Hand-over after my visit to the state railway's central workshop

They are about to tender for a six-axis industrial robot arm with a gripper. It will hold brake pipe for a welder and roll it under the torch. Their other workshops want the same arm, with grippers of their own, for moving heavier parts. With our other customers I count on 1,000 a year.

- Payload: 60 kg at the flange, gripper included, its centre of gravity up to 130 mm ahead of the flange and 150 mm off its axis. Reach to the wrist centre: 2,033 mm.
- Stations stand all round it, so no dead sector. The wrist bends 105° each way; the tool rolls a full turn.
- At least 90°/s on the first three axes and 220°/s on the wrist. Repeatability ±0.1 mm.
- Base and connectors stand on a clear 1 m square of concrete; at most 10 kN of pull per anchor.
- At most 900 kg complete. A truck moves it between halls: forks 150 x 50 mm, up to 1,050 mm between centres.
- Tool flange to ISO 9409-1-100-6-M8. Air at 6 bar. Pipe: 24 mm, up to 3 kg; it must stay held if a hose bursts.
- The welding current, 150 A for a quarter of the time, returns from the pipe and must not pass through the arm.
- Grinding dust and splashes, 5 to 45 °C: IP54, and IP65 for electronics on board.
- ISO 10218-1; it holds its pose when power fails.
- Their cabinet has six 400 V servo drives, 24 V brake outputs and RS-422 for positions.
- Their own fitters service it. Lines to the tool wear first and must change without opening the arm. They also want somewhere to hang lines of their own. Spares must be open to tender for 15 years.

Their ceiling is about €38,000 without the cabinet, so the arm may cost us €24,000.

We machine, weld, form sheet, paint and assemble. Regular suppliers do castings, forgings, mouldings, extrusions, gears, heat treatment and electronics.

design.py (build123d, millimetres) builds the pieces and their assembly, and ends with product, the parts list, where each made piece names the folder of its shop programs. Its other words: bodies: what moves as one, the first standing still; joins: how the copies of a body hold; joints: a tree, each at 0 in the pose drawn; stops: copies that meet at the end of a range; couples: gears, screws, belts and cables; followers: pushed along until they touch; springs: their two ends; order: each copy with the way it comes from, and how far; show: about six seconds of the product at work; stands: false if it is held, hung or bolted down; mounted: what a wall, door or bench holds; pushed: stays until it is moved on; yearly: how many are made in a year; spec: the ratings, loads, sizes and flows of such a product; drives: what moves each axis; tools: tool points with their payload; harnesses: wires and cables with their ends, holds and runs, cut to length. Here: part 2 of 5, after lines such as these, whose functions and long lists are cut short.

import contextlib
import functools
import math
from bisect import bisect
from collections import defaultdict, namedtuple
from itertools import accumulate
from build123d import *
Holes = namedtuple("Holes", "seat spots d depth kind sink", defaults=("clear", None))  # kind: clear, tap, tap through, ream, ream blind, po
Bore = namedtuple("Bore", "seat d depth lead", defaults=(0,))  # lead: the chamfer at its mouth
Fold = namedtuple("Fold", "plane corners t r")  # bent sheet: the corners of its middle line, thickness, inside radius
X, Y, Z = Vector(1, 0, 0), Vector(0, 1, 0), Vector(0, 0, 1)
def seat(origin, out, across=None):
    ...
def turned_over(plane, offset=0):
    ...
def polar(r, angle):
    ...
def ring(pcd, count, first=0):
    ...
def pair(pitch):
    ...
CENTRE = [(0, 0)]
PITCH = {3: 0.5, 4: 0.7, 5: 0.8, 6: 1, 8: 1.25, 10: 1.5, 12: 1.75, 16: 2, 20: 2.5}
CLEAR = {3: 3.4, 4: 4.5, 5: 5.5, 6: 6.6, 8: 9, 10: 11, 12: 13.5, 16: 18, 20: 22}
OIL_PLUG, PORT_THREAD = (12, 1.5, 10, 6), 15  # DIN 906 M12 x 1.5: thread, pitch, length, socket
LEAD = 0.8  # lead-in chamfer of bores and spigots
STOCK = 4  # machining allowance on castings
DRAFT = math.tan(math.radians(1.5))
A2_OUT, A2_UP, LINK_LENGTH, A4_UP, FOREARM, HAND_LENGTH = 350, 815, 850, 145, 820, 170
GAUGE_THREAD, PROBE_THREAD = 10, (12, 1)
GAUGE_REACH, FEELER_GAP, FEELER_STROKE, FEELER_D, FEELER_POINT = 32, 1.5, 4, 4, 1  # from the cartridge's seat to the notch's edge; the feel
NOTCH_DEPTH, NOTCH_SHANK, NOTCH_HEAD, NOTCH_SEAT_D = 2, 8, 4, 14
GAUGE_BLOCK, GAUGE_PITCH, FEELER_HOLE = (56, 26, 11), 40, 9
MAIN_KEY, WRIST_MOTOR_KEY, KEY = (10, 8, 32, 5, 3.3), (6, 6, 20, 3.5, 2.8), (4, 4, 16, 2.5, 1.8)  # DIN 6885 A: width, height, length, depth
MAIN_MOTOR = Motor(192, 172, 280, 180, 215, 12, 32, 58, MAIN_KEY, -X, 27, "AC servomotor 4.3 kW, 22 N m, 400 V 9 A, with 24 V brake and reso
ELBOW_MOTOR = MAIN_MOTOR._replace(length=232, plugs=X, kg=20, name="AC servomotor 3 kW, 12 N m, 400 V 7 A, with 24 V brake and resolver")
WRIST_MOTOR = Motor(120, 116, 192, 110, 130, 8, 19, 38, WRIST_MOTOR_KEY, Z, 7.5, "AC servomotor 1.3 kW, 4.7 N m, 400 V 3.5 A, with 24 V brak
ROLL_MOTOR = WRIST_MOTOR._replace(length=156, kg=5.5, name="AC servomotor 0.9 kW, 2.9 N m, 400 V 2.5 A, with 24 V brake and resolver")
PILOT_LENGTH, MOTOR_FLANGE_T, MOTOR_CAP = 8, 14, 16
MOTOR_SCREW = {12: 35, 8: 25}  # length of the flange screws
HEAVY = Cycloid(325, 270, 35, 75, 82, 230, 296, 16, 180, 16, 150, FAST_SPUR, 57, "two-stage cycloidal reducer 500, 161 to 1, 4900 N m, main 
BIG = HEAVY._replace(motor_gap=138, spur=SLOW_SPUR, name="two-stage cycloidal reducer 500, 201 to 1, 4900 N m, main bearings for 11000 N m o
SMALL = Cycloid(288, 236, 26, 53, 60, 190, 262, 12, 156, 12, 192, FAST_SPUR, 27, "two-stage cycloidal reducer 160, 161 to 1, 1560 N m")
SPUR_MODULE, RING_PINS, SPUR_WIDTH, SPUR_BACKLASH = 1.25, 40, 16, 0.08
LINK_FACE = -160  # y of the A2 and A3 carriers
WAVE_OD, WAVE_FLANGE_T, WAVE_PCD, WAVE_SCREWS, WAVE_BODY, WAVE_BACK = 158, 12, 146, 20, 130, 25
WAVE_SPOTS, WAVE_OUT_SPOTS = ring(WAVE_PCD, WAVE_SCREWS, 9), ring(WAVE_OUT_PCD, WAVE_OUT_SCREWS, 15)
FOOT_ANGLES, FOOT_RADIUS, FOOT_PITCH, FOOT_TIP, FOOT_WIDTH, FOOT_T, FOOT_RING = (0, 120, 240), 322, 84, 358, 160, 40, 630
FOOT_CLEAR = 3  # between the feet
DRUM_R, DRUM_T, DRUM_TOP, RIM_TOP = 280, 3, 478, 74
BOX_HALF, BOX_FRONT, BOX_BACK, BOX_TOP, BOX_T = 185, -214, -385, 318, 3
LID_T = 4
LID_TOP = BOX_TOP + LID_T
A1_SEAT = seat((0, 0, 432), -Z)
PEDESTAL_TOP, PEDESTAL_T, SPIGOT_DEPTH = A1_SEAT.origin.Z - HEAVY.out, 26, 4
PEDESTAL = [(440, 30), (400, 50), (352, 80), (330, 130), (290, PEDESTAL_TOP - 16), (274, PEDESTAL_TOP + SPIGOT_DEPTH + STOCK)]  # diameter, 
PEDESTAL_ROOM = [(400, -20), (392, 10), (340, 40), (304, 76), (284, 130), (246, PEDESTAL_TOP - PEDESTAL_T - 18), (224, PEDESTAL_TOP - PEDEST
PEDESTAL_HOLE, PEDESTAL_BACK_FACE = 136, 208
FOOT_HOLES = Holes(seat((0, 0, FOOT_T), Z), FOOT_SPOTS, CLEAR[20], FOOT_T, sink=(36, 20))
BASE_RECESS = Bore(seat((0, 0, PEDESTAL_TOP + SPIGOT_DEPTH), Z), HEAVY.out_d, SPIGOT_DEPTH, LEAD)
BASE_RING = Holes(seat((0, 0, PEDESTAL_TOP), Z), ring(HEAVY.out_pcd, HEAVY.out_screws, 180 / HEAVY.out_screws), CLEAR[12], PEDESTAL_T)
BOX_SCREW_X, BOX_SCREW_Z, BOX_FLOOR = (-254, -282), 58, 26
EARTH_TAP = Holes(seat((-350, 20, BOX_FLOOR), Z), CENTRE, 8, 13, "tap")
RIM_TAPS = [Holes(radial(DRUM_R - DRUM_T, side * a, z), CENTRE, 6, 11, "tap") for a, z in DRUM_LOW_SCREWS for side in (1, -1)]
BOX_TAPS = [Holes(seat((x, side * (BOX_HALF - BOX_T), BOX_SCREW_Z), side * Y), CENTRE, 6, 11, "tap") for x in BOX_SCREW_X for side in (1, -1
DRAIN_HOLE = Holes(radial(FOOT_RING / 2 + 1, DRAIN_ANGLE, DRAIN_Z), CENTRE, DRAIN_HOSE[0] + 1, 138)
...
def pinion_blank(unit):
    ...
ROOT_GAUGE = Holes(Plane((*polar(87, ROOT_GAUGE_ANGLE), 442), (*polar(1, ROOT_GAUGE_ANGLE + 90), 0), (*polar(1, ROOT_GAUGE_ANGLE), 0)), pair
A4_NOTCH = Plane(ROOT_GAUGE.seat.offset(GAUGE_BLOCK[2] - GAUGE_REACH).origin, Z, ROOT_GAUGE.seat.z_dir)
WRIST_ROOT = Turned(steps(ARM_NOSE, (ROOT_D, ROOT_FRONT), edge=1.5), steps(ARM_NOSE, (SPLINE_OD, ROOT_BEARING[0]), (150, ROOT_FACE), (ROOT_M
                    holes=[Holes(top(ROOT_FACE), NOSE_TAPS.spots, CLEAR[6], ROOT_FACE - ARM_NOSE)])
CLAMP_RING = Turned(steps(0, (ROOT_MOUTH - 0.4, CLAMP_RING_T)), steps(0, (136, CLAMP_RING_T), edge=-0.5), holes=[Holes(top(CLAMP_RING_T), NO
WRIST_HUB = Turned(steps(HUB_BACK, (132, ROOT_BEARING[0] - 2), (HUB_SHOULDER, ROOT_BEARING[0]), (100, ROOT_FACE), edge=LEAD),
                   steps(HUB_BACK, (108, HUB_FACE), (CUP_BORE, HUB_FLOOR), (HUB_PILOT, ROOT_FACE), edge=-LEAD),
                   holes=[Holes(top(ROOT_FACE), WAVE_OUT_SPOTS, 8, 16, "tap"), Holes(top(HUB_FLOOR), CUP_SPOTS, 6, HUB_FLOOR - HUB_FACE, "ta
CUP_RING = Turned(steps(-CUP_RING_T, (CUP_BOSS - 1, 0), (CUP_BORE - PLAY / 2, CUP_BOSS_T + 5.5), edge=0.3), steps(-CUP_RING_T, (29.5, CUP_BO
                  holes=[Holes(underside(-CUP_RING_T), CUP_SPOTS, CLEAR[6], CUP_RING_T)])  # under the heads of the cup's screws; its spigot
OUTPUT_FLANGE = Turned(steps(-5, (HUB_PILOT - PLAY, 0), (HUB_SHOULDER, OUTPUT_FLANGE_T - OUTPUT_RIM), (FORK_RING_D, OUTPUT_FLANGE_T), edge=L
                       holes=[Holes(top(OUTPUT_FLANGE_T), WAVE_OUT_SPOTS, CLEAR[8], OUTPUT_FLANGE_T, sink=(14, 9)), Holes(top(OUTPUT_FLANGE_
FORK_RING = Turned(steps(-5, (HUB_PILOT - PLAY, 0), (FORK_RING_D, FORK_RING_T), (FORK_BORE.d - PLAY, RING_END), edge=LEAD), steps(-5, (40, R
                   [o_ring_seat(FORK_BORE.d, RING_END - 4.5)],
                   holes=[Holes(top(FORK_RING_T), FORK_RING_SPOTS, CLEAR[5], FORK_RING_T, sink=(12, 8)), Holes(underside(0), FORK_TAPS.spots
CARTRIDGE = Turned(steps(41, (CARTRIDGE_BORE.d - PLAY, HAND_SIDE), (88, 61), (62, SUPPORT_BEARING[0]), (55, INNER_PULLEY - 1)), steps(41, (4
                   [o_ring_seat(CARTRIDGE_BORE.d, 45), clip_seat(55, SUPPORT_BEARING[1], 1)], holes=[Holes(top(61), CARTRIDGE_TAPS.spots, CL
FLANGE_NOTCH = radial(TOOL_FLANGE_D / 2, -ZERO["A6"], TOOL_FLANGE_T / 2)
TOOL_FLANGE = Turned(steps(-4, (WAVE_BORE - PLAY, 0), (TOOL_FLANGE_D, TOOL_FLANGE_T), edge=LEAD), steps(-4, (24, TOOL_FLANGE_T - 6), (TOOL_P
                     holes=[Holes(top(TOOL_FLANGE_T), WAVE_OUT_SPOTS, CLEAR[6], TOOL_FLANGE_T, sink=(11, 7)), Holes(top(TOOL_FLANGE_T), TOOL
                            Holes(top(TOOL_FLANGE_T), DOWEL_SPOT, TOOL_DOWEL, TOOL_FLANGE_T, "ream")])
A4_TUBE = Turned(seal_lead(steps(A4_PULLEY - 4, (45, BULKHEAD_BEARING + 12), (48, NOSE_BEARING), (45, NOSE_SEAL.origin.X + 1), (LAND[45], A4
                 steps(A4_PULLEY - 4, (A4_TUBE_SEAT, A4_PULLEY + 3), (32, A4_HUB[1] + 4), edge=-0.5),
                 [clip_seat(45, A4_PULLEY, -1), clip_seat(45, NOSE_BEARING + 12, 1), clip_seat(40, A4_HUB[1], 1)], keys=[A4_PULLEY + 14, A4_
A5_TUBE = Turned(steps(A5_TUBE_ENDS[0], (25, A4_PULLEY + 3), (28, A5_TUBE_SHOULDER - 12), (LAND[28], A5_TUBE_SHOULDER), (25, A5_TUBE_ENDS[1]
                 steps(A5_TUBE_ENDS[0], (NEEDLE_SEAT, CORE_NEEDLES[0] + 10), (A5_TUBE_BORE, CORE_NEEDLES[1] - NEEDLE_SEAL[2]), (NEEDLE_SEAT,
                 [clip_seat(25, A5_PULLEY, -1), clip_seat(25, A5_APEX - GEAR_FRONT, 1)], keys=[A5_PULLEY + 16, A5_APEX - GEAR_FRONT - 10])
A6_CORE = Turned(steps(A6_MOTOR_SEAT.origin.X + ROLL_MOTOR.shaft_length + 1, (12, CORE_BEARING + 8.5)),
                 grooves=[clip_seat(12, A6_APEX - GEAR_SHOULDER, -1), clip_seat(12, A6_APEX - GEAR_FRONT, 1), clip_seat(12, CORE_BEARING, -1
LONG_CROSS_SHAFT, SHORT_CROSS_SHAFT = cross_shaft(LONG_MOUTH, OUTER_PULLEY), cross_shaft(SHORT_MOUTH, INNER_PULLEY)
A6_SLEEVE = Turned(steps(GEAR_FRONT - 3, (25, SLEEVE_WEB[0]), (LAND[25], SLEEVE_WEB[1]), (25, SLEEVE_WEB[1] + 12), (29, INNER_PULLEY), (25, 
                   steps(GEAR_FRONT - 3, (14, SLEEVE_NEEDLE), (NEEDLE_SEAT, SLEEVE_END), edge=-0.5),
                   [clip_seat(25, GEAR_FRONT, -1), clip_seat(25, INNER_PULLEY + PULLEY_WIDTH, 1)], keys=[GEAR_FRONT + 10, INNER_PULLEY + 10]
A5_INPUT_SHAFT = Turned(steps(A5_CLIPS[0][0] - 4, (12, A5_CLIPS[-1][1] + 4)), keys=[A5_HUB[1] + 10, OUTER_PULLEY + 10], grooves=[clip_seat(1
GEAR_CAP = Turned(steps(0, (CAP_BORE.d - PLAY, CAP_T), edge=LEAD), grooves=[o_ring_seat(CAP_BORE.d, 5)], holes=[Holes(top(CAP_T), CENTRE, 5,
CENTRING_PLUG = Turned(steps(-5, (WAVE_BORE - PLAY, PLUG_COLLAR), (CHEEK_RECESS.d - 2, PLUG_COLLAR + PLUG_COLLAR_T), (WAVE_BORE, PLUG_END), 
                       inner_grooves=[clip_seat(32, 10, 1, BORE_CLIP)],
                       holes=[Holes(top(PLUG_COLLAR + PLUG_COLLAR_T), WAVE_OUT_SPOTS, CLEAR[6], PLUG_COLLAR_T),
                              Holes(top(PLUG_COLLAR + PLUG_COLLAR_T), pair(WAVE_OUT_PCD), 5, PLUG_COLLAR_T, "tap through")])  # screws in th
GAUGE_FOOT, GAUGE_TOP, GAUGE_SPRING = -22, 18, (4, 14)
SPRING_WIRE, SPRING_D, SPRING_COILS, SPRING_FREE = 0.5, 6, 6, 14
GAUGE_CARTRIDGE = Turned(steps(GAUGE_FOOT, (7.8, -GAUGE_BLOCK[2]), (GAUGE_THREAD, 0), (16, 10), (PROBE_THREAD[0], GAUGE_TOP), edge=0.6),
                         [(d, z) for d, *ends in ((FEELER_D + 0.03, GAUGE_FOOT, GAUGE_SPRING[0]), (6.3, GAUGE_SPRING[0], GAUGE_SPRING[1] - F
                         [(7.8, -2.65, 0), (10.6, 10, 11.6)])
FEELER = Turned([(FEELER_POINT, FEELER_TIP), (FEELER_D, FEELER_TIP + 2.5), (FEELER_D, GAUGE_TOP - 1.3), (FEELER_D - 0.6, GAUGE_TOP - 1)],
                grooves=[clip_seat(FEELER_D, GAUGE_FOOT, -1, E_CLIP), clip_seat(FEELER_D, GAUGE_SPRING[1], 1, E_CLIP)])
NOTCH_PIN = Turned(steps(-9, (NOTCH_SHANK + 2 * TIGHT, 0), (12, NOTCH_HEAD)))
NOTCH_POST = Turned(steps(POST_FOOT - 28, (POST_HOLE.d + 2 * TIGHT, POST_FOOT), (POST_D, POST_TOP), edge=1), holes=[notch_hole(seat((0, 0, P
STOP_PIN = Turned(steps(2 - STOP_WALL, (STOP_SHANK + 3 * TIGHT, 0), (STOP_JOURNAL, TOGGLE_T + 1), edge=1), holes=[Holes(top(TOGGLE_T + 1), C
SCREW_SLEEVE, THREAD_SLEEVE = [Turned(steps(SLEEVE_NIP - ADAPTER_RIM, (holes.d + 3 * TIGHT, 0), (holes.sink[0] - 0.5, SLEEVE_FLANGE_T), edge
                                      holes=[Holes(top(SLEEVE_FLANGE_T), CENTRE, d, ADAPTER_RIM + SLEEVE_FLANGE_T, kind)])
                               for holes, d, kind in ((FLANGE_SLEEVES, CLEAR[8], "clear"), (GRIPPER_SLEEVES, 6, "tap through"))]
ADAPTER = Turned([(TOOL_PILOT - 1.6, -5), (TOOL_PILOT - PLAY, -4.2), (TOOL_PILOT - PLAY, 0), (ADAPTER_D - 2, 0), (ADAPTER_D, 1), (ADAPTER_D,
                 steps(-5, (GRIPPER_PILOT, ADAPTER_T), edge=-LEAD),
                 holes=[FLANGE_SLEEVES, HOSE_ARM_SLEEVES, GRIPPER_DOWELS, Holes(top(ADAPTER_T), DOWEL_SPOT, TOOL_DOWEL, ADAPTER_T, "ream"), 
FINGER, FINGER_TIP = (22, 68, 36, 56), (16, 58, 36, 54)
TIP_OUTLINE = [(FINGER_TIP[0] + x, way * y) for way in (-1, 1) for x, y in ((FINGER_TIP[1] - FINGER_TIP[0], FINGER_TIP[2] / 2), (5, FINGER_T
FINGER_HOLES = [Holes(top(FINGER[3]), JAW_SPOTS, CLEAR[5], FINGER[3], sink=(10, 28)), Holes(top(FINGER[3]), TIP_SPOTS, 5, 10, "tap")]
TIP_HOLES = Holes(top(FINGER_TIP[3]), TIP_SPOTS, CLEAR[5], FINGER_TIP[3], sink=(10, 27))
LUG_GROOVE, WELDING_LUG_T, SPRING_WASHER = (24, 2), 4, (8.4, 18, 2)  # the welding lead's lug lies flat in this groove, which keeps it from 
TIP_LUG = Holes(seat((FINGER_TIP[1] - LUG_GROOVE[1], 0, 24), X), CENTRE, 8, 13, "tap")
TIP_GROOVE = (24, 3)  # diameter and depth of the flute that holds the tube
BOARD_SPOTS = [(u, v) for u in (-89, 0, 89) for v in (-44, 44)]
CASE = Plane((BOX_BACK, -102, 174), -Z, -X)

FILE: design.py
CASE_ROOM, CASE_CORNER, CASE_WALL, CASE_FLOOR, CASE_FLOOR_T = (-100, 100, -72, 55), 8, 7, -82, 8  # the room at its mouth: x and y from and to
CASE_RIM, CASE_EAR, CASE_FLANGE_T, CASE_PARTING = 19, 14, 10, 12
CASE_GROOVE, CASE_CORD = (5, 4, 2.3), 3  # for the O-ring: its middle from the room, width, depth
CASE_NUTS = Holes(CASE, [(u, v) for u in (-126, 126) for v in (-62, 45)], 6, BOX_T)
CASE_EARS = Holes(top(CASE_FLANGE_T), CASE_NUTS.spots, CLEAR[6], CASE_FLANGE_T)
CASE_TAPS = Holes(top(CASE_FLANGE_T), [(u, v) for u in (-105, -35, 35, 105) for v in (-85, 68)] + [(u, -8.5) for u in (-113, 113)], 5, CASE_FLANGE_T, "tap through")
STANDOFF_TAPS = Holes(top(CASE_FLOOR), BOARD_SPOTS, 3, CASE_FLOOR_T, "tap through", (12, 1.5))  # the studs' thread-locker seals them
GLAND_PITCH, GLAND_Z, GLAND = 24, -16, (6, 14, 19, 5.4)  # M12 x 1.5: thread's length, flats, height, bore as tightened
GLAND_HOLES = Holes(Plane((0, CASE_ROOM[2] - CASE_WALL + 2, GLAND_Z), X, -Y), [(k * GLAND_PITCH, 0) for k in (3, 2, 1, -1, -2, -3, 0)], OIL_PLUG[0], CASE_WALL, "port")  # for J1 to J7
AIR_SPOTS = [(-358, 66), (-358, 112)]
GUARD_X, GUARD_TOP = (-386, -336), 450
GUARD_FOOT = LID_TOP + BOX_T / 2
GUARD = Fold(Plane.YZ, [(4, GUARD_FOOT), (34, GUARD_FOOT), (34, GUARD_TOP), (146, GUARD_TOP), (146, GUARD_FOOT), (176, GUARD_FOOT)], BOX_T, 3)
GUARD_NUTS = Holes(top(LID_TOP), [(-361, 15), (-361, 165)], 6, LID_T)
VALVE_NUTS = Holes(top(GUARD_TOP + BOX_T / 2), [(-368, 56), (-354, 90), (-368, 124)], 6, BOX_T)  # in the guard's roof, with their screws, for a user's valve
APRON_BACK = [(-150, 200), (-272, 190), (-334, 128), (-334, -104), (-150, -200)]
APRON_SLOT = [(-184, 72), (-184, -112), (-238, -112), (-266, -30), (-258, 72)]
APRON_CLAMP = Holes(Plane((-238, 152, COLUMN_BOTTOM), (-0.8, 0.6, 0), Z), pair(ARM_CLAMP.pitch), 6, APRON_T, "tap through")
LOOP_TAPS = Holes(Plane((*polar(LOOP_R, LOOP_ANGLE), COLUMN_BOTTOM - APRON_T), (*polar(1, LOOP_ANGLE), 0), -Z), pair(LOOP_CLAMP.pitch), 6, APRON_T, "tap through")
A1_GAUGE_TAP = Holes(top(COLUMN_BOTTOM), [POST_AT], GAUGE_THREAD, APRON_T, "tap through")
HOOD_NUTS = Holes(seat((-302, -25, COLUMN_BOTTOM), -Z, Y), pair(90), 6, BOX_T)
TIE_ANGLE, TIE_R = 80, 262
TIE_HOLES = Holes(top(COLUMN_BOTTOM), [polar(TIE_R + out, TIE_ANGLE) for out, _ in pair(36)], 9, APRON_T)
APRON_HOLES = [TIE_HOLES, APRON_CLAMP, LOOP_TAPS, A1_GAUGE_TAP, Holes(top(COLUMN_BOTTOM), APRON_TAPS.spots, CLEAR[8], APRON_T), Holes(HOOD_NUTS.seat.offset(APRON_T), HOOD_NUTS.spots, CLEAR[6], APRON_T)]
HOOD_HALF, HOOD_LIP = 98, HOOD_TAPS.seat.origin.X - BOX_T / 2
HOOD = Fold(Plane.XZ, [(HOOD_LIP, REAR_PAD[2] - 3), (HOOD_LIP, 596), (-322, 596), (-322, COLUMN_BOTTOM + BOX_T / 2), (-290, COLUMN_BOTTOM + BOX_T / 2)], BOX_T, 3)
SLOT_TUBE, SLOT_AT = (240, 200, 90, 5, 10), (9, 476, 713)  # length, width, height, wall, corner; its middle on the column
SLOT_BOTTOM = SLOT_AT[2] - SLOT_TUBE[2] / 2
SLOT_BRACKET = Fold(Plane.XZ, [(way * (LUG_HALF + 4), z) for way, z in ((1, LUG_Z[0] - 4), (1, SLOT_BOTTOM - 4), (-1, SLOT_BOTTOM - 4), (-1, LUG_Z[0] - 4))], 8, 12)
SLOT_BRACKET_Y = (244, 556)
SLOT_SPOTS = [(x, y) for x in (-24, 24) for y in (-56, 56)]
SLOT_HOLES = Holes(seat((-SLOT_AT[0], 0, -SLOT_TUBE[2] / 2), -Z), SLOT_SPOTS, CLEAR[10], SLOT_TUBE[3])
COVER_HOLES = Holes(top(BELT_COVER_T), COVER_SPOTS, CLEAR[5], BELT_COVER_T)
COVER_PORT = Holes(top(BELT_COVER_T), [(10 - A5_GAUGE_R, 0)], 36, BELT_COVER_T)  # the probe reaches the A5 gauge through it
RING_BRACKET = Fold(Plane.XZ, [(172, PAD_TOP + 2), (214, PAD_TOP + 2), (214, 352)], 4, 4)
GUIDE_RING, GUIDE_HOLE, RING_BRACKET_HALF = seat((212, 0, 310), X), 56, 64
COUPLING_WING = (-156, 304)  # y and z of the bracket's low right wing, where the tool hose plugs on
COUPLINGS = [seat((GUIDE_RING.origin.X + RING_BRACKET.t, y, 286), X) for y in (-79, -109, -139)]  # welding return, air, air
COUPLING_HALF = 20
RAIL_T = 8
RAIL_TOP = PAD_TOP + RAIL_T
RAIL = Fold(Plane.XZ, [(-140, PAD_TOP + RAIL_T / 2), (-668, PAD_TOP + RAIL_T / 2), (-668, 376)], RAIL_T, 12)
RAIL_HALF, RAIL_PLATE_X = 35, (-530, -420)
RAIL_ANGLE = Fold(Plane.YZ, [(-16, RAIL_TOP + 2), (28, RAIL_TOP + 2), (28, RAIL_TOP + 46)], 4, 4)
RAIL_PLATE, RAIL_PLATE_Z = seat((sum(RAIL_PLATE_X) / 2, RAIL_ANGLE.corners[-1][0] + RAIL_ANGLE.t / 2, RAIL_TOP + 34), Y), (-20, 86)
RAIL_PLATE_TAPS = Holes(RAIL_PLATE, pair(84), 6, RAIL_ANGLE.t, "tap through")
RAIL_PLATE_HOLES = Holes(top(RAIL_ANGLE.t), RAIL_PLATE_TAPS.spots, CLEAR[6], RAIL_ANGLE.t)
RAIL_TAPS = Holes(top(RAIL_TOP), [(-515, 0), (-435, 0)], 6, RAIL_T, "tap through")

# ---- Bought standard parts
BEARINGS = {"6201": (12, 32, 10), "6202": (15, 35, 11), "6901": (12, 24, 6), "6805": (25, 37, 7), "6005": (25, 47, 12), "6909": (45, 68, 12), "16011": (55, 90, 11), "10020": (100, 150, 20)}
WASHERS = {6: (6.4, 12, 1.6), 8: (8.4, 16, 1.6), 12: (13, 24, 2.5)}  # ISO 7089
BELT_PITCH, BELT_WIDTH, BELT_BACK, BELT_LAND = 5, 15, 1.17, 0.57  # round-tooth 5 mm profile
BELT_TOOTH = [(0.58, 1.94), (1.07, 1.6), (1.44, 0.97), (1.6, 0)]
ARM_PULLEY_TEETH, WRIST_PULLEY_TEETH = 40, 30
BELLOWS_D, BELLOWS_Z, BELLOWS_PLUG = 40, (11, 28, 43, 50, 64), 24  # the A6 coupling, from the motor's flange: hub, bellows, socket, hub, end
PLUGS, PLUG_THREAD = {"Power plug": (23, 64), "Resolver plug": (17, 52)}, 8  # M23 x 1 and M17 x 1: thread, length


# ---- Features, each added to or cut from the piece that is being built
CUT = Mode.SUBTRACT


def pad(plane, face, z0, z1, mode=Mode.ADD):
    return extrude(plane.offset(z0) * face, amount=z1 - z0, dir=plane.z_dir, mode=mode)


def circles(d, spots=CENTRE):
    with BuildSketch(mode=Mode.PRIVATE) as sketch:
        with Locations(*spots):
            Circle(d / 2)
    return sketch.sketch


def outline(corners, r=0):
    with BuildSketch(mode=Mode.PRIVATE) as sketch:
        with BuildLine():
            Polyline(*corners, close=True)
        make_face()
        if r:
            fillet(sketch.vertices(), r)
    return sketch.sketch


def oblong(x0, x1, y0, y1, r=0):
    return outline([(x0, y0), (x1, y0), (x1, y1), (x0, y1)], r)


def boss(plane, d, z0, z1, mode=Mode.ADD, spots=CENTRE):
    return pad(plane, circles(d, spots), z0, z1, mode)


def spin(profile, plane=Plane.XY, mode=Mode.ADD):
    """Revolves a closed profile of (diameter, z) about the plane's z axis."""
    with BuildSketch(Plane(plane.origin, plane.x_dir, -plane.y_dir), mode=Mode.PRIVATE) as sketch:
        add(outline([(d / 2, z) for d, z in profile]))
    return revolve(sketch.sketch, Axis(plane.origin, plane.z_dir), mode=mode)


def solid(profile):
    """Closes a profile along the axis."""
    return [(0, profile[0][1]), *profile, (0, profile[-1][1])]


def cast_boss(plane, d, height, top=0, mode=Mode.ADD):
    """A round boss with draft, d across at its top."""
    spin(solid([(d + 2 * DRAFT * height, top - height), (d, top)]), plane, mode)


def cast_lug(plane, length, width, height, top=0, r=8, mode=Mode.ADD):
    """An oblong boss with draft, length by width at its top."""
    loft([plane.offset(z) * oblong(-length / 2 - g, length / 2 + g, -width / 2 - g, width / 2 + g, r + g) for z, g in ((top - height, DRAFT * height), (top, 0))], mode=mode)


def core_depth(holes):
    return holes.depth + 3 * PITCH[holes.d]


def cut_away(rooms):
    add([one for room in rooms for one in room.solids()], mode=CUT)


def hole_steps(holes):
    """Diameter and depth of each step of a hole."""
    yield holes.d, PORT_THREAD if holes.kind == "port" else holes.depth
    if holes.kind == "port":
        yield holes.d - OIL_PLUG[1], holes.depth
    if holes.kind == "tap":
        yield round(holes.d - PITCH[holes.d] + 0.01, 1), core_depth(holes)
    if holes.sink:
        yield holes.sink


def drill(*patterns):
    cut_away([boss(holes.seat, d, -depth, 1, Mode.PRIVATE, holes.spots) for holes in patterns for d, depth in hole_steps(holes)])


def bore(*bores):
    rooms = []
    for b in bores:
        mouth = [(b.d, -b.lead), (b.d + 2 * b.lead, 0)] if b.lead else []
        rooms.append(spin(solid([(b.d, -b.depth), *mouth, (b.d + 2 * b.lead, 1)]), b.seat, Mode.PRIVATE))
    cut_away(rooms)


def face_off(plane, d, stock=STOCK + 2):
    boss(plane, d, 0, stock, CUT)


def notch(plane, half):
    """A 90 degree groove along the plane's x."""
    pad(Plane(plane.origin, plane.y_dir, plane.x_dir), outline([(0, -NOTCH_DEPTH), (NOTCH_DEPTH + 1, 1), (-NOTCH_DEPTH - 1, 1)]), -half, half, CUT)


def feeler_hole(block):
    return Holes(block.seat, CENTRE, FEELER_HOLE, GAUGE_REACH - GAUGE_BLOCK[2])


def clip_groove(b, depth=SEAL_ROOM):
    """Groove for a DIN 472 circlip that bears on what lies this deep in the bore."""
    _, groove, width = BORE_CLIP[round(b.d)]
    return Bore(b.seat.offset(width - depth), groove, width)


def undercut(*grooves):
    for groove in grooves:
        boss(groove.seat, groove.d, -groove.depth, 0, CUT)


def fold(sheet, z0, z1):
    with BuildSketch(mode=Mode.PRIVATE) as sketch:
        with BuildLine():
            FilletPolyline(*sheet.corners, radius=sheet.r + sheet.t / 2)
        trace(line_width=sheet.t)
    pad(sheet.plane, sketch.sketch, z0, z1)


def sector(r0, r1, a0, a1):
    with BuildSketch(mode=Mode.PRIVATE) as sketch:
        with BuildLine():
            for r in (r0, r1):
                ThreePointArc(polar(r, a0), polar(r, (a0 + a1) / 2), polar(r, a1))
            for a in (a0, a1):
                Line(polar(r0, a), polar(r1, a))
        make_face()
    return sketch.sketch


# ---- Sculpted bodies
def section(x, y0, y1, z0, z1, n, mid, slope):
    """The outline across X at x: y0 to y1 wide at height mid, z0 to z1 high. n: 2 an ellipse, 6 nearly square, above and below. Both halves lean in from mid by slope, the draft."""
    y, half, edges = (y0 + y1) / 2, (y1 - y0) / 2, []
    for high, power in zip((z1 - mid, z0 - mid), n):
        lean = min(slope * abs(high), 0.6 * half)
        turns = [k * math.pi / 400 for k in range(401)]
        rise = [abs(math.sin(t)) ** (2 / power) if 0 < k < 400 else 0 for k, t in enumerate(turns)]
        fine = [Vector(x, y + (half - lean * r) * math.copysign(abs(math.cos(t)) ** (2 / power), math.cos(t)), mid + high * r) for t, r in zip(turns, rise)]
        run = [0, *accumulate((b - a).length for a, b in zip(fine, fine[1:]))]
        spots = [(bisect(run, s := run[-1] * k / 16) - 1, s) for k in range(1, 16)]
        points = [fine[0], *(fine[i] + (fine[i + 1] - fine[i]) * ((s - run[i]) / (run[i + 1] - run[i])) for i, s in spots), fine[-1]]
        ways = [Vector(0, -lean, way * high).normalized() * (run[-1] / 16) for way in (1, -1)]
        edges.append(Edge.make_spline(points, ways, parameters=list(range(17)), scale=False))
    return Wire(edges)


def barrel_end(row, depth, axis):
    """Rows that close an end over depth, as a barrel about "y" or "z"."""
    x, y0, y1, z0, z1, n, mid = row
    y, out = (y0 + y1) / 2, []
    for f in (0.12, 0.2, 0.3, 0.4, 0.5, 0.6, 0.7, 0.8, 0.87, 0.93, 0.97, 0.99, 1):
        fy, fz = (1, f) if axis == "y" else (f, 1 - (1 - f) ** 4 * 1.3)
        out.append((x + depth * (1 - math.sqrt(1 - f * f)), y + (y0 - y) * fy, y + (y1 - y) * fy, mid + (z0 - mid) * fz, mid + (z1 - mid) * fz, n, mid))
    return out


def even(rows):
    """Rows at even steps, on curves that pass through the given ones and never overshoot them."""
    flat = [(*r[:5], *r[5], r[6]) for r in rows]
    steps = [math.hypot(b[0] - a[0], max(abs(v - u) for u, v in zip(a[1:5], b[1:5]))) for a, b in zip(flat, flat[1:])]
    rates = [[(v - u) / h for u, v in zip(a, b)] for a, b, h in zip(flat, flat[1:], steps)]
    slopes = [rates[0], *([2 * p * q / (p + q) if p * q > 0 else 0 for p, q in zip(a, b)] for a, b in zip(rates, rates[1:])), rates[-1]]
    out, count = [], min(max(round(sum(steps) / 15), 12), 40)
    for i in range(count):
        s, k = i * sum(steps) / (count - 1), 0
        while k < len(steps) - 1 and s > steps[k]:
            s, k = s - steps[k], k + 1
        t, h = s / steps[k], steps[k]
        r = [(1 + 2 * t) * (1 - t) ** 2 * a + t * (1 - t) ** 2 * h * p + t * t * (3 - 2 * t) * b + t * t * (t - 1) * h * q for a, b, p, q in zip(flat[k], flat[k + 1], slopes[k], slopes[k + 1])]
        out.append((*r[:5], (r[5], r[6]), r[7]))
    return out


def sculpted(rows, wall=0, start=None, end=None, at=Plane.XY):
    """A smooth solid along X through rows (x, y0, y1, z0, z1, n, mid); with wall, the room inside it. start and end: (depth, axis) of a barrel."""
    rows = [(*r[:5], r[5] if isinstance(r[5], tuple) else (r[5], r[5]), r[6]) for r in rows]
    near = list(zip([rows[0], *rows], [*rows[1:], rows[-1]]))
    rows = [(r[0], *(r[i] + wall * math.hypot(1, (b[i] - a[i]) / (b[0] - a[0])) * (1 if i % 2 else -1) for i in range(1, 5)), *r[5:]) for r, (a, b) in zip(rows, near)]
    if start:
        rows = barrel_end((rows[0][0] + wall, *rows[0][1:]), start[0] - wall, start[1]) + rows[1:]
    if end:
        rows = rows[:-1] + barrel_end((rows[-1][0] - wall, *rows[-1][1:]), wall - end[0], end[1])[::-1]
    rows = even(rows)
    steep = [min(math.hypot(1, max(abs(b[1] - a[1]), abs(b[2] - a[2])) / (b[0] - a[0])), 4) for a, b in zip([rows[0], *rows], [*rows[1:], rows[-1]])]
    return Solid.make_loft([at * section(*r, DRAFT * s) for r, s in zip(rows, steep)])


# ---- Castings. Each has its outside, the room that its core leaves, and the faces and holes that are machined.
def case_bore(plane, unit):
    return Bore(plane, unit.spigot, unit.back + 1, LEAD)


def case_taps(plane, unit):
    return Holes(plane, ring(unit.pcd, unit.screws), 12, 23, "tap")


def motor_bore(plane, motor):
    return Bore(plane, motor.pilot, PILOT_LENGTH + 2, LEAD)


def motor_taps(plane, motor):
    return Holes(plane, ring(motor.pcd, 4, 45), motor.screw, MOTOR_SCREW[motor.screw] - MOTOR_FLANGE_T + 3, "tap")


def wave_bore(plane):
    return Bore(plane, WAVE_BODY, WAVE_BACK + 1, LEAD)


def wave_taps(plane):
    return Holes(plane, WAVE_SPOTS, 6, 15, "tap")


def gear_barrel(unit, d):
    """The wall between a reducer's seat and its motor's."""
    return solid([(MOTOR_FACE - 6, -unit.motor_gap - STOCK), (MOTOR_FACE - 6, -unit.motor_gap + 34), (220, -unit.motor_gap + 52), (220, -unit.back - 50), (d, -unit.back - 14), (d, 60)])


def oil_room(unit):
    rough, neck = unit.spigot - 2 * STOCK, MAIN_MOTOR.pilot - 2 * STOCK
    return solid([(neck, -unit.motor_gap - 10), (neck, -unit.motor_gap + 16), (192, -unit.motor_gap + 36), (192, -unit.back - 40), (216, -unit.back - 22), (rough, -unit.back - 4), (rough, 10)])


def foot_outline(grow):
    with BuildSketch() as sketch:
        Circle(FOOT_RING / 2 + grow)
        with PolarLocations(0, len(FOOT_ANGLES)):
            add(outline([(200, -190 - grow), (FOOT_TIP + grow, -FOOT_WIDTH / 2 - grow), (FOOT_TIP + grow, FOOT_WIDTH / 2 + grow), (200, 190 + grow)], 30))
    return sketch.sketch


@functools.cache
def base_outside():
    rim, inside = 2 * (DRUM_R - DRUM_T), BOX_HALF - BOX_T
    with BuildPart() as base:
        loft([Plane.XY.offset(FOOT_CLEAR) * foot_outline(1.2), Plane.XY.offset(FOOT_T) * foot_outline(0)])
        fillet(base.edges().group_by(Axis.Z)[-1], 6)
        cast_lug(seat((BOX_BACK + 96, 0, BOX_FLOOR), Z), 180, 2 * inside - 6, 23)  # floor of the connector box
        for side in (1, -1):
            cast_lug(seat((sum(BOX_SCREW_X) / 2, side * (inside - 11), RIM_TOP - 2), Z), 52, 20.4, RIM_TOP - 5, r=4)
        cast_boss(seat((0, 0, RIM_TOP), Z), rim - 1.8, RIM_TOP - 20)  # the drum stands round this rim
        spin(solid([(rim - 56, 32), (rim - 46, 37), (rim - 42, RIM_TOP)]), mode=CUT)
        spin(solid(PEDESTAL))
        cast_lug(LOOP_PAD.seat, 100, 34, 56)
        cast_lug(seat((TOGGLE_SEAT.origin.X + 20, 0, PEDESTAL_TOP - 4), Z), 40 + STOCK, STOP_PAD_WIDTH, 290)
        cast_boss(POST_HOLE.seat, 44, 46)
        for a in FOOT_ANGLES:
            cast_lug(Plane((*polar(FOOT_RADIUS, a), 0), (*polar(1, a), 0), -Z), 60, 136, 10, STOCK)
    return base.part


@functools.cache
def base_room():
    with BuildPart() as room:
        spin(solid([*PEDESTAL_ROOM, (PEDESTAL_HOLE + 3, PEDESTAL_ROOM[-1][1]), (PEDESTAL_HOLE, PEDESTAL_TOP + 20)]))
        pad(TOGGLE_SEAT, oblong(-STOP_PAD_WIDTH / 2, STOP_PAD_WIDTH / 2, -TOGGLE_TAIL - STOP_SHANK, STOP_SHANK, 20), -STOP_WALL, 0, CUT)  # the wall is thicker round the stop's pins
    return room.part


def make_base_frame():
    with BuildPart() as base:
        add(base_outside())
        add(base_room(), mode=CUT)
        face_off(seat((0, 0, 0), -Z), 3 * FOOT_TIP)
        face_off(BASE_RECESS.seat, 300)
        bore(BASE_RECESS)
        face_off(turned_over(BASE_RING.seat, -PEDESTAL_T), PEDESTAL_BACK_FACE)
        pad(TOGGLE_SEAT, oblong(-STOP_PAD_WIDTH, STOP_PAD_WIDTH, STOP_PAD_FOOT, TOGGLE_HUB), 0, 12, CUT)
        bore(*STOP_BORES)
        drill(FOOT_HOLES, BASE_RING, LOOP_PAD, EARTH_TAP, DRAIN_HOLE, POST_HOLE, *RIM_TAPS, *BOX_TAPS)
    return base.part


def column_side(inset):
    """The column from its side: the shoulder, and the slopes that run from it to the back and to the bottom."""
    centre, r = Vector(A2_OUT, A2_UP), SHOULDER_R - inset
    ends = []
    for corner, way in ((Vector(COLUMN_CORNERS[0]), -1), (Vector(COLUMN_CORNERS[-1]), 1)):
        out = (corner - centre).normalized().rotate(Axis.Z, way * math.degrees(math.acos(SHOULDER_R / (corner - centre).length)))
        ends.append((centre + out * r, corner - out * inset))
    with BuildSketch() as sketch:
        with BuildLine():
            Polyline(*ends[0], Vector(COLUMN_CORNERS[1]), *ends[1][::-1])
            ThreePointArc(ends[1][0], centre + X * r, ends[0][0])
        make_face()
    return sketch.sketch


def column_plan(y, r):
    """The column from above: a round back, and two flanks."""
    centre = Vector(0, y)
    left, right = centre + polar(r, 90 - COLUMN_TAPER[0]), centre + polar(r, COLUMN_TAPER[1] - 90)
    with BuildSketch() as sketch:
        with BuildLine():
            ThreePointArc(left, centre - X * r, right)
            Polyline(right, right + polar(560, COLUMN_TAPER[1]), left + polar(560, -COLUMN_TAPER[0]), left)
        make_face()
    return sketch.sketch


def column_wedge(wall):
    with BuildPart() as wedge:
        loft([Plane.XY.offset(z) * column_plan(y, r - wall) for z, y, r in COLUMN_PLANS])
        loft([Plane.XZ.offset(y) * column_side(wall + crown) for y, crown in ((-260, COLUMN_CROWN), (0, 0), (260, COLUMN_CROWN))], ruled=True, mode=Mode.INTERSECT)
        fillet([e for e in wedge.edges() if (box := e.bounding_box()).size.X > 40 and box.size.Y > 1 and box.max.Z > COLUMN_BOTTOM], COLUMN_EDGE - wall)
    return wedge.part

def buffer_lug(holes, root):
    """The lug behind a buffer; it stands out along -y from y = root."""
    centre = holes.seat.origin - holes.seat.z_dir * 17
    cast_lug(Plane((centre.X, BUFFER_LUG_Y, centre.Z), holes.seat.z_dir, -Y), 31.6, 46, root - BUFFER_LUG_Y, r=4)


def stop_dog():
    with BuildPart() as dog:
        for side in (1, -1):
            cast_lug(seat((DOG_TIP - 22, side * DOG_TOP_HALF, sum(DOG_Z) / 2), side * Y), 44, DOG_Z[1] - DOG_Z[0], DOG_TOP_HALF, r=3)
            face_off(Plane((DOG_TIP - 22, side * DOG_HALF, DOG_Z[0]), X, (side * Y).rotate(Axis.X, -side * (TOGGLE_SWING + BLADE_TAPER))), 120, 24)
    return dog.part


@functools.cache
def column_outside():
    with BuildPart() as column:
        add(column_wedge(0))
        cast_boss(A2_SEAT, BIG.od - 6, 76, STOCK)
        boss(Plane.XY, COLUMN_NECK, A1_SEAT.origin.Z - 2.5, COLUMN_BOTTOM)
        loft([Plane.XZ.offset(y) * oblong(REAR_PAD[0] + g, -150, COLUMN_BOTTOM - 3 + g, REAR_PAD[2] - g, 6) for y, g in ((-REAR_PAD[1], 2.5), (0, 0), (REAR_PAD[1], 2.5))], ruled=True)
        for side in (1, -1):  # lugs for the fork slots
            cast_lug(seat((0, side * LUG_TIP, sum(LUG_Z) / 2), side * Y), 2 * LUG_HALF + STOCK, LUG_Z[1] - LUG_Z[0], 112)
        chin = seat((CHIN_TAPS.seat.origin.X, -92, CHIN_TAPS.seat.origin.Z + 41), -Y)
        cast_lug(turned_over(chin), 64, 60, 40, STOCK, mode=CUT)  # the lip round the reducer's flange ends blunt
        for holes in A2_BUFFERS:
            buffer_lug(holes, 0)
        cast_lug(chin, 94, 80, 92)  # the chin carries the front buffer and a clamp
        cast_boss(turned_over(A2_SEAT, STOCK), BIG.od + 14, 90, mode=CUT)  # room for the A2 reducer's flange
        add(stop_dog())
    return column.part


@functools.cache
def column_room():
    with BuildPart() as room:
        add(column_wedge(COLUMN_WALL))
        boss(Plane.XY, 900, 400, COLUMN_BOTTOM + 22, CUT)  # the floor
        spin(gear_barrel(HEAVY, 300), A1_SEAT, CUT)
        spin(gear_barrel(BIG, BIG.od + 44), A2_SEAT, CUT)
        boss(A2_MOTOR_SEAT, 350, -18, -4, CUT)  # web round the A2 motor's seat
        boss(A2_MOTOR_SEAT, MOTOR_POCKET, STOCK + 2, 150)
        boss(WELL, MOTOR_WELL, 12, 350)
        pad(Plane.YZ, oblong(-REAR_WINDOW[1], REAR_WINDOW[1], 470, REAR_WINDOW[2], 14), -250, REAR_WINDOW[0])
        pad(HOOD_TAPS.seat, oblong(-REAR_WINDOW[1], REAR_WINDOW[1], -13, 40), 0, 16)  # the core leaves the hood's seat flat
        boss(*A2_CABLE_HOLE, 150, 215)
        for plane, unit in COLUMN_REDUCERS:
            spin(oil_room(unit), plane)
    return room.part


def make_rotating_column():
    with BuildPart() as column:
        add(column_outside())
        add(column_room(), mode=CUT)
        spin([(COLUMN_NECK, 0), (COLUMN_NECK, 10), (700, 10), (700, 0)], APRON_TAPS.seat, CUT)
        for plane, unit in COLUMN_REDUCERS:
            face_off(plane, unit.od + 6)
            bore(case_bore(plane, unit))
            drill(case_taps(plane, unit))
        for plane in (A1_MOTOR_SEAT, A2_MOTOR_SEAT):
            face_off(plane, MOTOR_FACE)
            bore(motor_bore(plane, MAIN_MOTOR))
            drill(motor_taps(plane, MAIN_MOTOR))
        for side in (1, -1):
            for way in (1, -1):
                pad(Plane.XY, oblong(way * LUG_HALF, way * (LUG_HALF + 10), side * LUG_ROOT, side * (LUG_TIP + 1)), LUG_Z[0] - 6, LUG_Z[1] + 6, CUT)
        drill(APRON_TAPS, CHIN_TAPS, HOOD_TAPS, A2_NOTCH, *LUG_TAPS, *A2_BUFFERS, *COLUMN_PORTS)
    return column.part


def link_hub(x, unit, opening):
    """Recess for the carrier, its screw holes, and the threads for the cover opposite."""
    return (Bore(seat((x, LINK_FACE + SPIGOT_DEPTH, 0), Y), unit.out_d, SPIGOT_DEPTH, LEAD),
            Holes(seat((x, LINK_FACE, 0), Y), ring(unit.out_pcd, unit.out_screws, 180 / unit.out_screws), CLEAR[12], LINK_FLANGE_T),
            Holes(seat((x, -LINK_OUTER, 0), -Y), ring(opening + COVER_RIM + 4, 6, 30), 6, 10, "tap"))


@functools.cache
def link_outside():
    with BuildPart() as link:
        add(sculpted(LINK_ROWS, at=Plane.XZ, **LINK_ENDS))
        for x, unit, flange, opening in LINK_HUBS:
            recess, _, cover = link_hub(x, unit, opening)
            cast_boss(recess.seat, flange, 56, STOCK)
            cast_boss(cover.seat, opening + 2 * COVER_RIM + 2, 84, STOCK)
        for (x, length, width, tip), stock in zip(LINK_LUGS, (0, 2)):
            cast_lug(seat((x, tip, 0), Y), length, width, tip + 172 + stock, stock, r=10)
        loft([Plane.XZ.offset(LINK_PARTING - y) * sector(140, LINK_RIB_R - 2 * lean, LINK_RIB_ANGLES[0] + lean, LINK_RIB_ANGLES[1] - lean) for y, lean in ((-4, 1), (0, 0), (LINK_RIB_WIDTH, 1))], ruled=True)
        cast_lug(LINK_CLAMP_TAPS.seat, 92, 34, 20, STOCK)
        for face in (A2_GAUGE_TAP.seat, turned_over(A2_GAUGE_TAP.seat, -A2_EAR_T)):  # the gauge's ear
            cast_lug(face.shift_origin(face.origin - 14 * A2_EAR_WAY), 60, 32, abs(face.origin.Y + LINK_PARTING), r=12)
    return link.part


@functools.cache
def link_room():
    with BuildPart() as room:
        add(sculpted(LINK_ROWS, LINK_WALL, at=Plane.XZ, **LINK_ENDS))
        for x, unit, flange, opening in LINK_HUBS:
            outer = seat((x, 0, 0), -Y)
            boss(outer, flange - 12, 150, LINK_FLANGE_T + STOCK - LINK_FACE, CUT)
            boss(outer, opening + 2 * COVER_RIM, LINK_OUTER - 24, LINK_OUTER, CUT)
            spin(solid([(LINK_FLANGE_HOLE - 4, 140), (LINK_FLANGE_HOLE, 215), (opening, 215), (opening + 4, LINK_OUTER + 12)]), outer)
        for x, length, width, tip in LINK_LUGS:
            cast_lug(seat((x, tip - 18, 0), Y), length - 28, width - 36, 70, r=6)
    return room.part


def make_link_arm():
    with BuildPart() as link:
        add(link_outside())
        add(link_room(), mode=CUT)
        for x, unit, flange, opening in LINK_HUBS:
            recess, screws, cover = link_hub(x, unit, opening)
            face_off(recess.seat, flange + 4)
            bore(recess)
            face_off(turned_over(screws.seat, -LINK_FLANGE_T), opening - 4)
            face_off(cover.seat, flange)
            drill(screws, cover)
        face_off(LINK_CLAMP_TAPS.seat, 110)
        face_off(A3_NOTCH.seat, 150)
        drill(LINK_CLAMP_TAPS, A3_NOTCH, A2_GAUGE_TAP)
    return link.part


def top_pad(holes, length):
    """A pad across the arm's back, with draft to both sides."""
    x, _, z = holes.seat.origin
    for side in (1, -1):
        cast_lug(seat((x, side * 36, z - 19), side * Y), length, 42, 36, r=3)


def arm_body(rows):
    """Its back has draft to both sides."""
    x = rows[0][0] + 1
    with BuildPart() as body:
        add(sculpted(rows, at=Plane.XZ))
        pad(Plane.XY, outline([(x, 0), (x + 300 * DRAFT, 300), (x - 9, 300), (x - 9, -300), (x + 300 * DRAFT, -300)]), -300, 300, CUT)
    return body.part


@functools.cache
def arm_outside():
    with BuildPart() as arm:
        add(arm_body(ARM_ROWS))
        spin(solid([(270, -96), (300, -80), (ELBOW_BOSS, -52), (ELBOW_BOSS - 3, STOCK)]), A3_SEAT)
        cast_boss(A3_MOTOR_SEAT, MOTOR_FACE - 6, 90, STOCK)
        add(arm_body(BELT_CASE))
        x0, x1, half, y = NAME_PAD
        loft([Plane.XZ.offset(down - y) * oblong(x0 - g, x1 + g, A4_UP - half - g, A4_UP + half + g, 22 + g) for down, g in ((16, 16), (0, 0))])
        add(sculpted([(x, A4_UP - 63, A4_UP + 63, -63, 63, 8, 0) for x in (A6_MOTOR_SEAT.origin.X - STOCK, ARM_BACK + 4)], at=Plane.XZ))
        for holes in A3_BUFFERS:
            buffer_lug(holes, -60)
        for holes, length in ((RING_PAD, 36), (RAIL_PAD, 36), (HOSE_CLAMP_TAPS, 68)):
            top_pad(holes, length)
        cast_lug(ARM_CLAMP_TAPS.seat, 88, 30, 26, STOCK)
        cast_lug(RISER_TAPS.seat, 62, 30, 18, STOCK)
        cast_lug(seat((0, A3_SEAT.origin.Y, 12 - NOTCH_R), -Y), 62, 54, A3_GAUGE_PAD.depth + STOCK, r=6)
        cast_lug(seat(PLATE_SEATS[0].from_local_coords((54, 0, -11)), Y), 30, 158, 200, r=4)  # pads for the motor plates
        for side in (1, -1):
            cast_lug(seat(PLATE_SEATS[1].origin + (11, side * 79, 0), side * Y), 30, 108, 79, r=4)
    return arm.part


@functools.cache
def arm_room():
    with BuildPart() as room:
        add(sculpted(ARM_ROWS, ARM_WALL, at=Plane.XZ))
        add(sculpted(BELT_CASE[:5], ARM_WALL, at=Plane.XZ))
        pad(Plane.YZ, oblong(-100, 100, -200, 300), ARM_BACK - 10, ARM_BACK + 15, CUT)  # back wall
        pad(Plane.YZ, oblong(72, 300, 0, 300), ARM_BACK, PLATE_SEATS[0].origin.X + 15, CUT)
        face_off(NOSE_BORE.seat.offset(-NOSE_WALL), 300, NOSE_WALL + 12)  # nose wall
        pad(BULKHEAD_BORE.seat, oblong(-60, 60, -300, 300), -BULKHEAD_T, 0, CUT)  # rib for the shafts' rear bearing
        for plane in PLATE_SEATS:
            for side in (1, -1):
                pad(plane, oblong(-52, 52, side * 58, side * 90), -26, 0, CUT)
        pad(Plane.XY, oblong(-190, 215, -34, 34), 222, 260, CUT)  # the back is thicker under the pads
        spin(gear_barrel(SMALL, ELBOW_BOSS - 24), A3_SEAT, CUT)
        boss(ARM_CROSS_HOLE[0], ARM_CROSS_HOLE[1] + 18, -100, 100, CUT)
        boss(NOSE_BORE.seat, NOSE_BEARING_BORE.d - 2 * STOCK, -NOSE_WALL - 12, 10)
        boss(BULKHEAD_BORE.seat, 58, -330, 10)
        for plane, depth in zip((*PLATE_SEATS, A6_MOTOR_SEAT), (46, 30, 80)):
            boss(plane, WRIST_MOTOR.pilot - 2 * STOCK, -depth, 10)
    return room.part


@functools.cache
def elbow_room():
    """The A3 oil room, narrow where the wrist's shafts pass it."""
    with BuildPart() as room:
        spin(oil_room(SMALL), A3_SEAT)
    return room.part


@functools.cache
def cross_hole():
    plane, d = ARM_CROSS_HOLE
    with BuildPart() as room:
        spin(solid([(d + 22, -96), (d + 6, -78), (d, -62), (d, 62), (d + 6, 80), (d + 22, 98)]), plane)
    return room.part


def make_arm_housing():
    with BuildPart() as arm:
        add(arm_outside())
        for room in (arm_room(), elbow_room(), cross_hole()):
            add(room, mode=CUT)
        face_off(A3_SEAT, ELBOW_BOSS + 4)
        bore(case_bore(A3_SEAT, SMALL))
        face_off(A3_MOTOR_SEAT, MOTOR_FACE - 4)
        bore(motor_bore(A3_MOTOR_SEAT, ELBOW_MOTOR))
        drill(case_taps(A3_SEAT, SMALL), motor_taps(A3_MOTOR_SEAT, ELBOW_MOTOR))
        face_off(A6_MOTOR_SEAT, 168, 12)
        for plane, jack in zip(PLATE_SEATS, JACK_SEATS):
            pad(plane, oblong(SLIDEWAY_END, 100, -100, 100), 0, 12, CUT)
            face_off(jack, JACK_SEAT_D, 12)
        face_off(NOSE_BORE.seat, ROOT_D + 8)
        face_off(BELT_PLUG.seat, 60)
        bore(motor_bore(A6_MOTOR_SEAT, ROLL_MOTOR), NOSE_BORE, NOSE_SEAL_BORE, NOSE_BEARING_BORE, BULKHEAD_BORE, BELT_PLUG)
        undercut(clip_groove(BULKHEAD_BORE, BULKHEAD_CLIP))
        face_off(HOSE_CLAMP_TAPS.seat, 110)
        pads = (RING_PAD, RAIL_PAD, ARM_CLAMP_TAPS, RISER_TAPS, A3_GAUGE_PAD)
        cut_away([pad(holes.seat, oblong(-46, 46, -20, 20), 0, 6, Mode.PRIVATE) for holes in pads])
        drill(*pads)
        drill(motor_taps(A6_MOTOR_SEAT, ROLL_MOTOR), NOSE_TAPS, SPLINE_TAPS, HOSE_CLAMP_TAPS, feeler_hole(A3_GAUGE_PAD), *PLATE_TAPS, *A3_BUFFERS, *A3_PORTS)
    return arm.part


def belt_outline(back, nose, corner):
    with BuildSketch() as sketch:
        add(outline([(0, -nose), (0, nose), (back + nose * DRAFT, nose), (back, 0), (back + nose * DRAFT, -nose)]))
        fillet(sketch.vertices().group_by(Axis.X)[1], corner)
        Circle(nose)
    return sketch.sketch


@functools.cache
def fork_outside():
    inner, outer, front = BELT_CHEEK_Y[0], BELT_CHEEK_Y[1] - STOCK, FORK_ROWS[-1][0]
    flank = [(inner - 1.3, 50), (inner - 27, 76), (outer + 2, 76)]  # bevelled, so that the hand meets its buffers first
    with BuildPart() as neck:
        add(sculpted(FORK_ROWS))
        pad(Plane.XZ, outline([(front - 0.1, 0), (front - 2, 76), (0, 76), (0, -76), (front - 2, -76)]), -120, 120, CUT)
        for holes in A5_BUFFERS:
            face_off(holes.seat, 240, 30)
    with BuildPart() as fork:
        pad(Plane.XZ, belt_outline(*BELT_CHEEK), 40, 150)
        pad(Plane.YZ, outline([(inner, 0), *flank, (outer, 0), *[(y, -z) for y, z in flank[::-1]]]), -300, 80, Mode.INTERSECT)
        add(neck.part)
        add(sculpted(CHEEK_ROWS, end=(63, "y")))
        spin(solid([(96, -44), (80, 3)]), CAP_BORE.seat)
        spin(solid([(CHEEK_PAD - 2, CHEEK_FACE - 3), (CHEEK_PAD, CHEEK_FACE + 12)]), seat((0, 0, 0), Y))
    return fork.part


@functools.cache
def fork_gear_room():
    with BuildPart() as room:
        spin(solid([(GEAR_ROOM, FORK_BACK - 10), (GEAR_ROOM, GEAR_ROOM_END - 20), (GEAR_ROOM - 30, GEAR_ROOM_END)]), Plane.YZ)
        pad(Plane.XZ, oblong(FORK_BACK + 18, 0, -60, 60), GEAR_FLOOR, 60, CUT)
        boss(CAP_BORE.seat, CAP_BORE.d - 2 * STOCK, -70, 10)
    return room.part


@functools.cache
def fork_belt_room():
    with BuildPart() as room:
        pad(Plane.XZ, belt_outline(*BELT_ROOM), -BELT_FLOOR, 142)
        boss(SUPPORT_BORE.seat, SUPPORT_BORE.d - 6, -26, 0)
        pad(Plane.XZ, oblong(BELT_CHEEK[0], A5_CROSS - 3, -60, 60), 70, LONG_MOUTH - 4, CUT)  # a shelf ties the taller boss to the walls
        for b in CROSS_BORES:
            cast_boss(b.seat, CROSS_BOSS, 32, 2, CUT)
    return room.part


def make_wrist_fork():
    with BuildPart() as fork:
        add(fork_outside())
        add(fork_gear_room(), mode=CUT)
        add(fork_belt_room(), mode=CUT)
        face_off(FORK_BORE.seat, 160)
        face_off(COVER_TAPS.seat, 600)
        face_off(CAP_BORE.seat, 86)
        face_off(seat((0, CHEEK_FACE, 0), -Y), CHEEK_PAD)
        bore(FORK_BORE, CAP_BORE, CHEEK_RECESS, CHEEK_BORE, SUPPORT_BORE, CORE_BORE, *CROSS_BORES)
        boss(CORE_BORE.seat, CORE_LIP, -26, 0, CUT)
        for b in CROSS_BORES:
            face_off(b.seat, CROSS_FACE, 3)
            boss(b.seat, CROSS_LIP, -b.depth - 8, 0, CUT)
        undercut(clip_groove(CAP_BORE, CAP_BORE.depth - CAP_T), *map(clip_groove, CROSS_BORES))
        drill(FORK_TAPS, COVER_TAPS, CHEEK_RING, ROLLER_TAPS, A5_GAUGE_TAP, *A5_BUFFERS, *FORK_PORTS)
    return fork.part


@functools.cache
def hand_outside():
    with BuildPart() as hand:
        spin(solid(HAND_BARREL), Plane((0, 0, 0), -X, Y))
        add(sculpted(HAND_ROWS))
        for side in (1, -1):
            cast_lug(seat((HAND_PAD[0], 0, side * HAND_PAD[1]), side * Z), 28, 54, 22, r=12)
    return hand.part


@functools.cache
def hand_room():
    floor = A5_SEAT.origin.Y - WAVE_BACK + 2
    with BuildPart() as room:
        spin(solid([(CARTRIDGE_BORE.d - 6, -60), (CARTRIDGE_BORE.d - 6, -35), (78, -35), (GEAR_ROOM, -20), (GEAR_ROOM, floor), (WAVE_BODY - 6, floor), (WAVE_BODY - 6, 70)]), seat((0, 0, 0), Y))
        pad(Plane.YZ, oblong(-40, floor, -60, 60), GEAR_FLOOR, 60, CUT)
    return room.part


@functools.cache
def hand_front_room():
    with BuildPart() as room:
        spin([(0, 10), (WAVE_BODY - 6, 10), (WAVE_BODY - 6, 2 - WAVE_BACK), (118, -WAVE_BACK - 2), (74, -54), (52, -54), (48, 2 - WAVE_BACK), (0, 2 - WAVE_BACK)], A6_SEAT)
    return room.part


def make_swing_housing():
    with BuildPart() as hand:
        add(hand_outside())
        add(hand_room(), mode=CUT)
        add(hand_front_room(), mode=CUT)
        for plane in (A5_SEAT, A6_SEAT):
            face_off(plane, 2 * HAND_RIM + 4, 12)
            bore(wave_bore(plane))
            drill(wave_taps(plane))
        face_off(CARTRIDGE_BORE.seat, 108)
        bore(CARTRIDGE_BORE, A6_INPUT_BORE)
        boss(Plane.YZ, CROSS_LIP, GEAR_FLOOR - 4, 60, CUT)
        undercut(clip_groove(A6_INPUT_BORE))
        face_off(A5_NOTCH.seat, NOTCH_SEAT_D, 16)
        notch(A6_NOTCH, 30)
        drill(CARTRIDGE_TAPS, A5_NOTCH, *HAND_PORTS)
    return hand.part


def case_outline(grow, ears=0):
    x0, x1, y0, y1 = CASE_ROOM
    return oblong(x0 - grow - ears, x1 + grow + ears, y0 - grow, y1 + grow, min(CASE_CORNER + grow, 16))


def case_outside():
    with BuildPart() as case:
        loft([top(z) * case_outline(CASE_WALL + z * DRAFT) for z in (CASE_FLOOR - CASE_FLOOR_T, 0)])
        fillet(case.edges().group_by(Axis.Z)[0], 8)
        loft([top(z) * case_outline(CASE_RIM + (z - CASE_FLANGE_T) * DRAFT, CASE_EAR) for z in (0, CASE_PARTING)])
    return case.part


def case_room():
    with BuildPart() as room:
        loft([top(z) * case_outline(z * DRAFT) for z in (CASE_FLOOR, CASE_PARTING)])
        fillet(room.edges().group_by(Axis.Z)[0], 2.5)
    return room.part


def make_board_case():
    middle, width, depth = CASE_GROOVE
    with BuildPart() as case:
        add(case_outside())
        add(case_room(), mode=CUT)
        face_off(CASE_TAPS.seat, 400)
        pad(CASE_TAPS.seat, case_outline(middle + width / 2) - case_outline(middle - width / 2), -depth, 0, CUT)
        boss(GLAND_HOLES.seat, GLAND[1] + 4, 0, 3, CUT, GLAND_HOLES.spots)
        drill(CASE_EARS, CASE_TAPS, STANDOFF_TAPS, GLAND_HOLES)
    return case.part


# ---- Turned pieces
def key_outline(key):
    with BuildSketch(mode=Mode.PRIVATE) as sketch:
        SlotOverall(key[2], key[0])
    return sketch.sketch


def key_floor(d, z, key=KEY):
    return Plane((d / 2 - key[3], 0, z), Z, X)


def diameter_at(contour, z):
    return next(a[0] for a, b in zip(contour, contour[1:]) if a[1] <= z < b[1])


def hub_keyway(d, z0, z1, key=KEY):
    pad(Plane.XY, oblong(0, d / 2 + key[4], -key[0] / 2, key[0] / 2), z0, z1, CUT)


def turn(piece):
    spin([*piece.outer, *piece.inner[::-1]] if piece.inner else solid(piece.outer))
    for d, z0, z1 in piece.grooves:
        spin([(d, z0), (d + 8, z0), (d + 8, z1), (d, z1)], mode=CUT)
    for d, z0, z1 in piece.inner_grooves:
        boss(Plane.XY, d, z0, z1, CUT)
    for z in piece.keys:
        pad(key_floor(diameter_at(piece.outer, z), z), key_outline(KEY), 0, KEY[1], CUT)
    drill(*piece.holes)


def turned(piece):
    with BuildPart() as part:
        turn(piece)
    return part.part


def make_wrist_root():
    with BuildPart() as root:
        turn(WRIST_ROOT)
        pad(ROOT_GAUGE.seat, oblong(-40, 40, -14, 14), 0, 6, CUT)
        drill(ROOT_GAUGE, feeler_hole(ROOT_GAUGE))
    return root.part


def notched(piece, plane):
    with BuildPart() as part:
        turn(piece)
        notch(plane, 20)
    return part.part


def make_wrist_hub():
    return notched(WRIST_HUB, A4_NOTCH)


def make_cup_ring():
    return turned(CUP_RING)


def make_clamp_ring():
    return turned(CLAMP_RING)


def make_output_flange():
    return turned(OUTPUT_FLANGE)

def make_fork_ring():
    return turned(FORK_RING)


def make_tool_flange():
    return notched(TOOL_FLANGE, FLANGE_NOTCH)


def make_a4_tube():
    return turned(A4_TUBE)


def make_a5_tube():
    return turned(A5_TUBE)


def make_a6_core():
    return turned(A6_CORE)


def make_long_cross_shaft():
    return turned(LONG_CROSS_SHAFT)


def make_short_cross_shaft():
    return turned(SHORT_CROSS_SHAFT)


def make_a6_sleeve():
    return turned(A6_SLEEVE)


def make_a5_input_shaft():
    return turned(A5_INPUT_SHAFT)


def make_gear_cap():
    return turned(GEAR_CAP)


def make_centring_plug():
    return turned(CENTRING_PLUG)


def make_gauge_cartridge():
    return turned(GAUGE_CARTRIDGE)


def make_feeler():
    return turned(FEELER)


def make_feeler_spring():
    return make_washer(SPRING_D - 2 * SPRING_WIRE, SPRING_D, GAUGE_SPRING[1] - GAUGE_SPRING[0])


def make_notch_pin():
    return notched(NOTCH_PIN, top(NOTCH_HEAD))


def make_stop_pin():
    return turned(STOP_PIN)


def make_notch_post():
    return turned(NOTCH_POST)


def make_bearing_cartridge():
    return turned(CARTRIDGE)


def make_gripper_adapter():
    return turned(ADAPTER)


def make_screw_sleeve():
    return turned(SCREW_SLEEVE)


def make_thread_sleeve():
    return turned(THREAD_SLEEVE)


def involute(r, base):
    """How far an involute has turned at radius r, in degrees."""
    pressure = math.acos(min(base / r, 1))
    return math.degrees(math.tan(pressure) - pressure)


def spur_outline(teeth, shift):
    root, pitch, tip = [d / 2 for d in spur_circles(teeth, shift)]
    base = pitch * math.cos(math.radians(20))
    half = 90 / teeth + math.degrees((shift * SPUR_MODULE * math.tan(math.radians(20)) - SPUR_BACKLASH / 2) / pitch) + involute(pitch, base)
    radii = [root, pitch, tip] if base < root else [root, base, (base + pitch) / 2, pitch, (pitch + tip) / 2, tip]
    flank = [(r, half - involute(r, base)) for r in radii]
    return outline([polar(r, 360 * k / teeth + way * a) for k in range(teeth) for way in (-1, 1) for r, a in flank[::-way]])


def pinion(unit):
    blank = pinion_blank(unit)
    start, (tip, end) = blank.grooves[0][2], blank.outer[-1]
    with BuildPart() as gear:
        turn(blank)
        pad(Plane.XY, circles(tip + 2) - spur_outline(unit.spur.pinion, unit.spur.shift), start, end, CUT)
        hub_keyway(MAIN_MOTOR.shaft, 0, MAIN_MOTOR.shaft_length - 4, MAIN_KEY)
    return gear.part


def make_main_pinion():
    return pinion(HEAVY)


def make_shoulder_pinion():
    return pinion(BIG)


def make_elbow_pinion():
    return pinion(SMALL)


# ---- Milled pieces
def radial_block(r0, r1, width, height):
    pad(Plane.XY, oblong(r0, r1, -width / 2, width / 2, 2), 0, height)


def make_finger():
    with BuildPart() as finger:
        radial_block(*FINGER)
        drill(*FINGER_HOLES)
    return finger.part


def make_finger_tip():
    d, depth = TIP_GROOVE
    with BuildPart() as tip:
        pad(Plane.XY, outline(TIP_OUTLINE, 2), 0, FINGER_TIP[3])
        boss(Plane.XY, d, 0, FINGER_TIP[3], CUT, [(FINGER_TIP[0] + depth - d / 2, 0)])
        pad(TIP_LUG.seat, oblong(-FINGER_TIP[2], FINGER_TIP[2], -LUG_GROOVE[0] / 2, LUG_GROOVE[0] / 2), 0, LUG_GROOVE[1], CUT)
        drill(TIP_HOLES, TIP_LUG)
    return tip.part
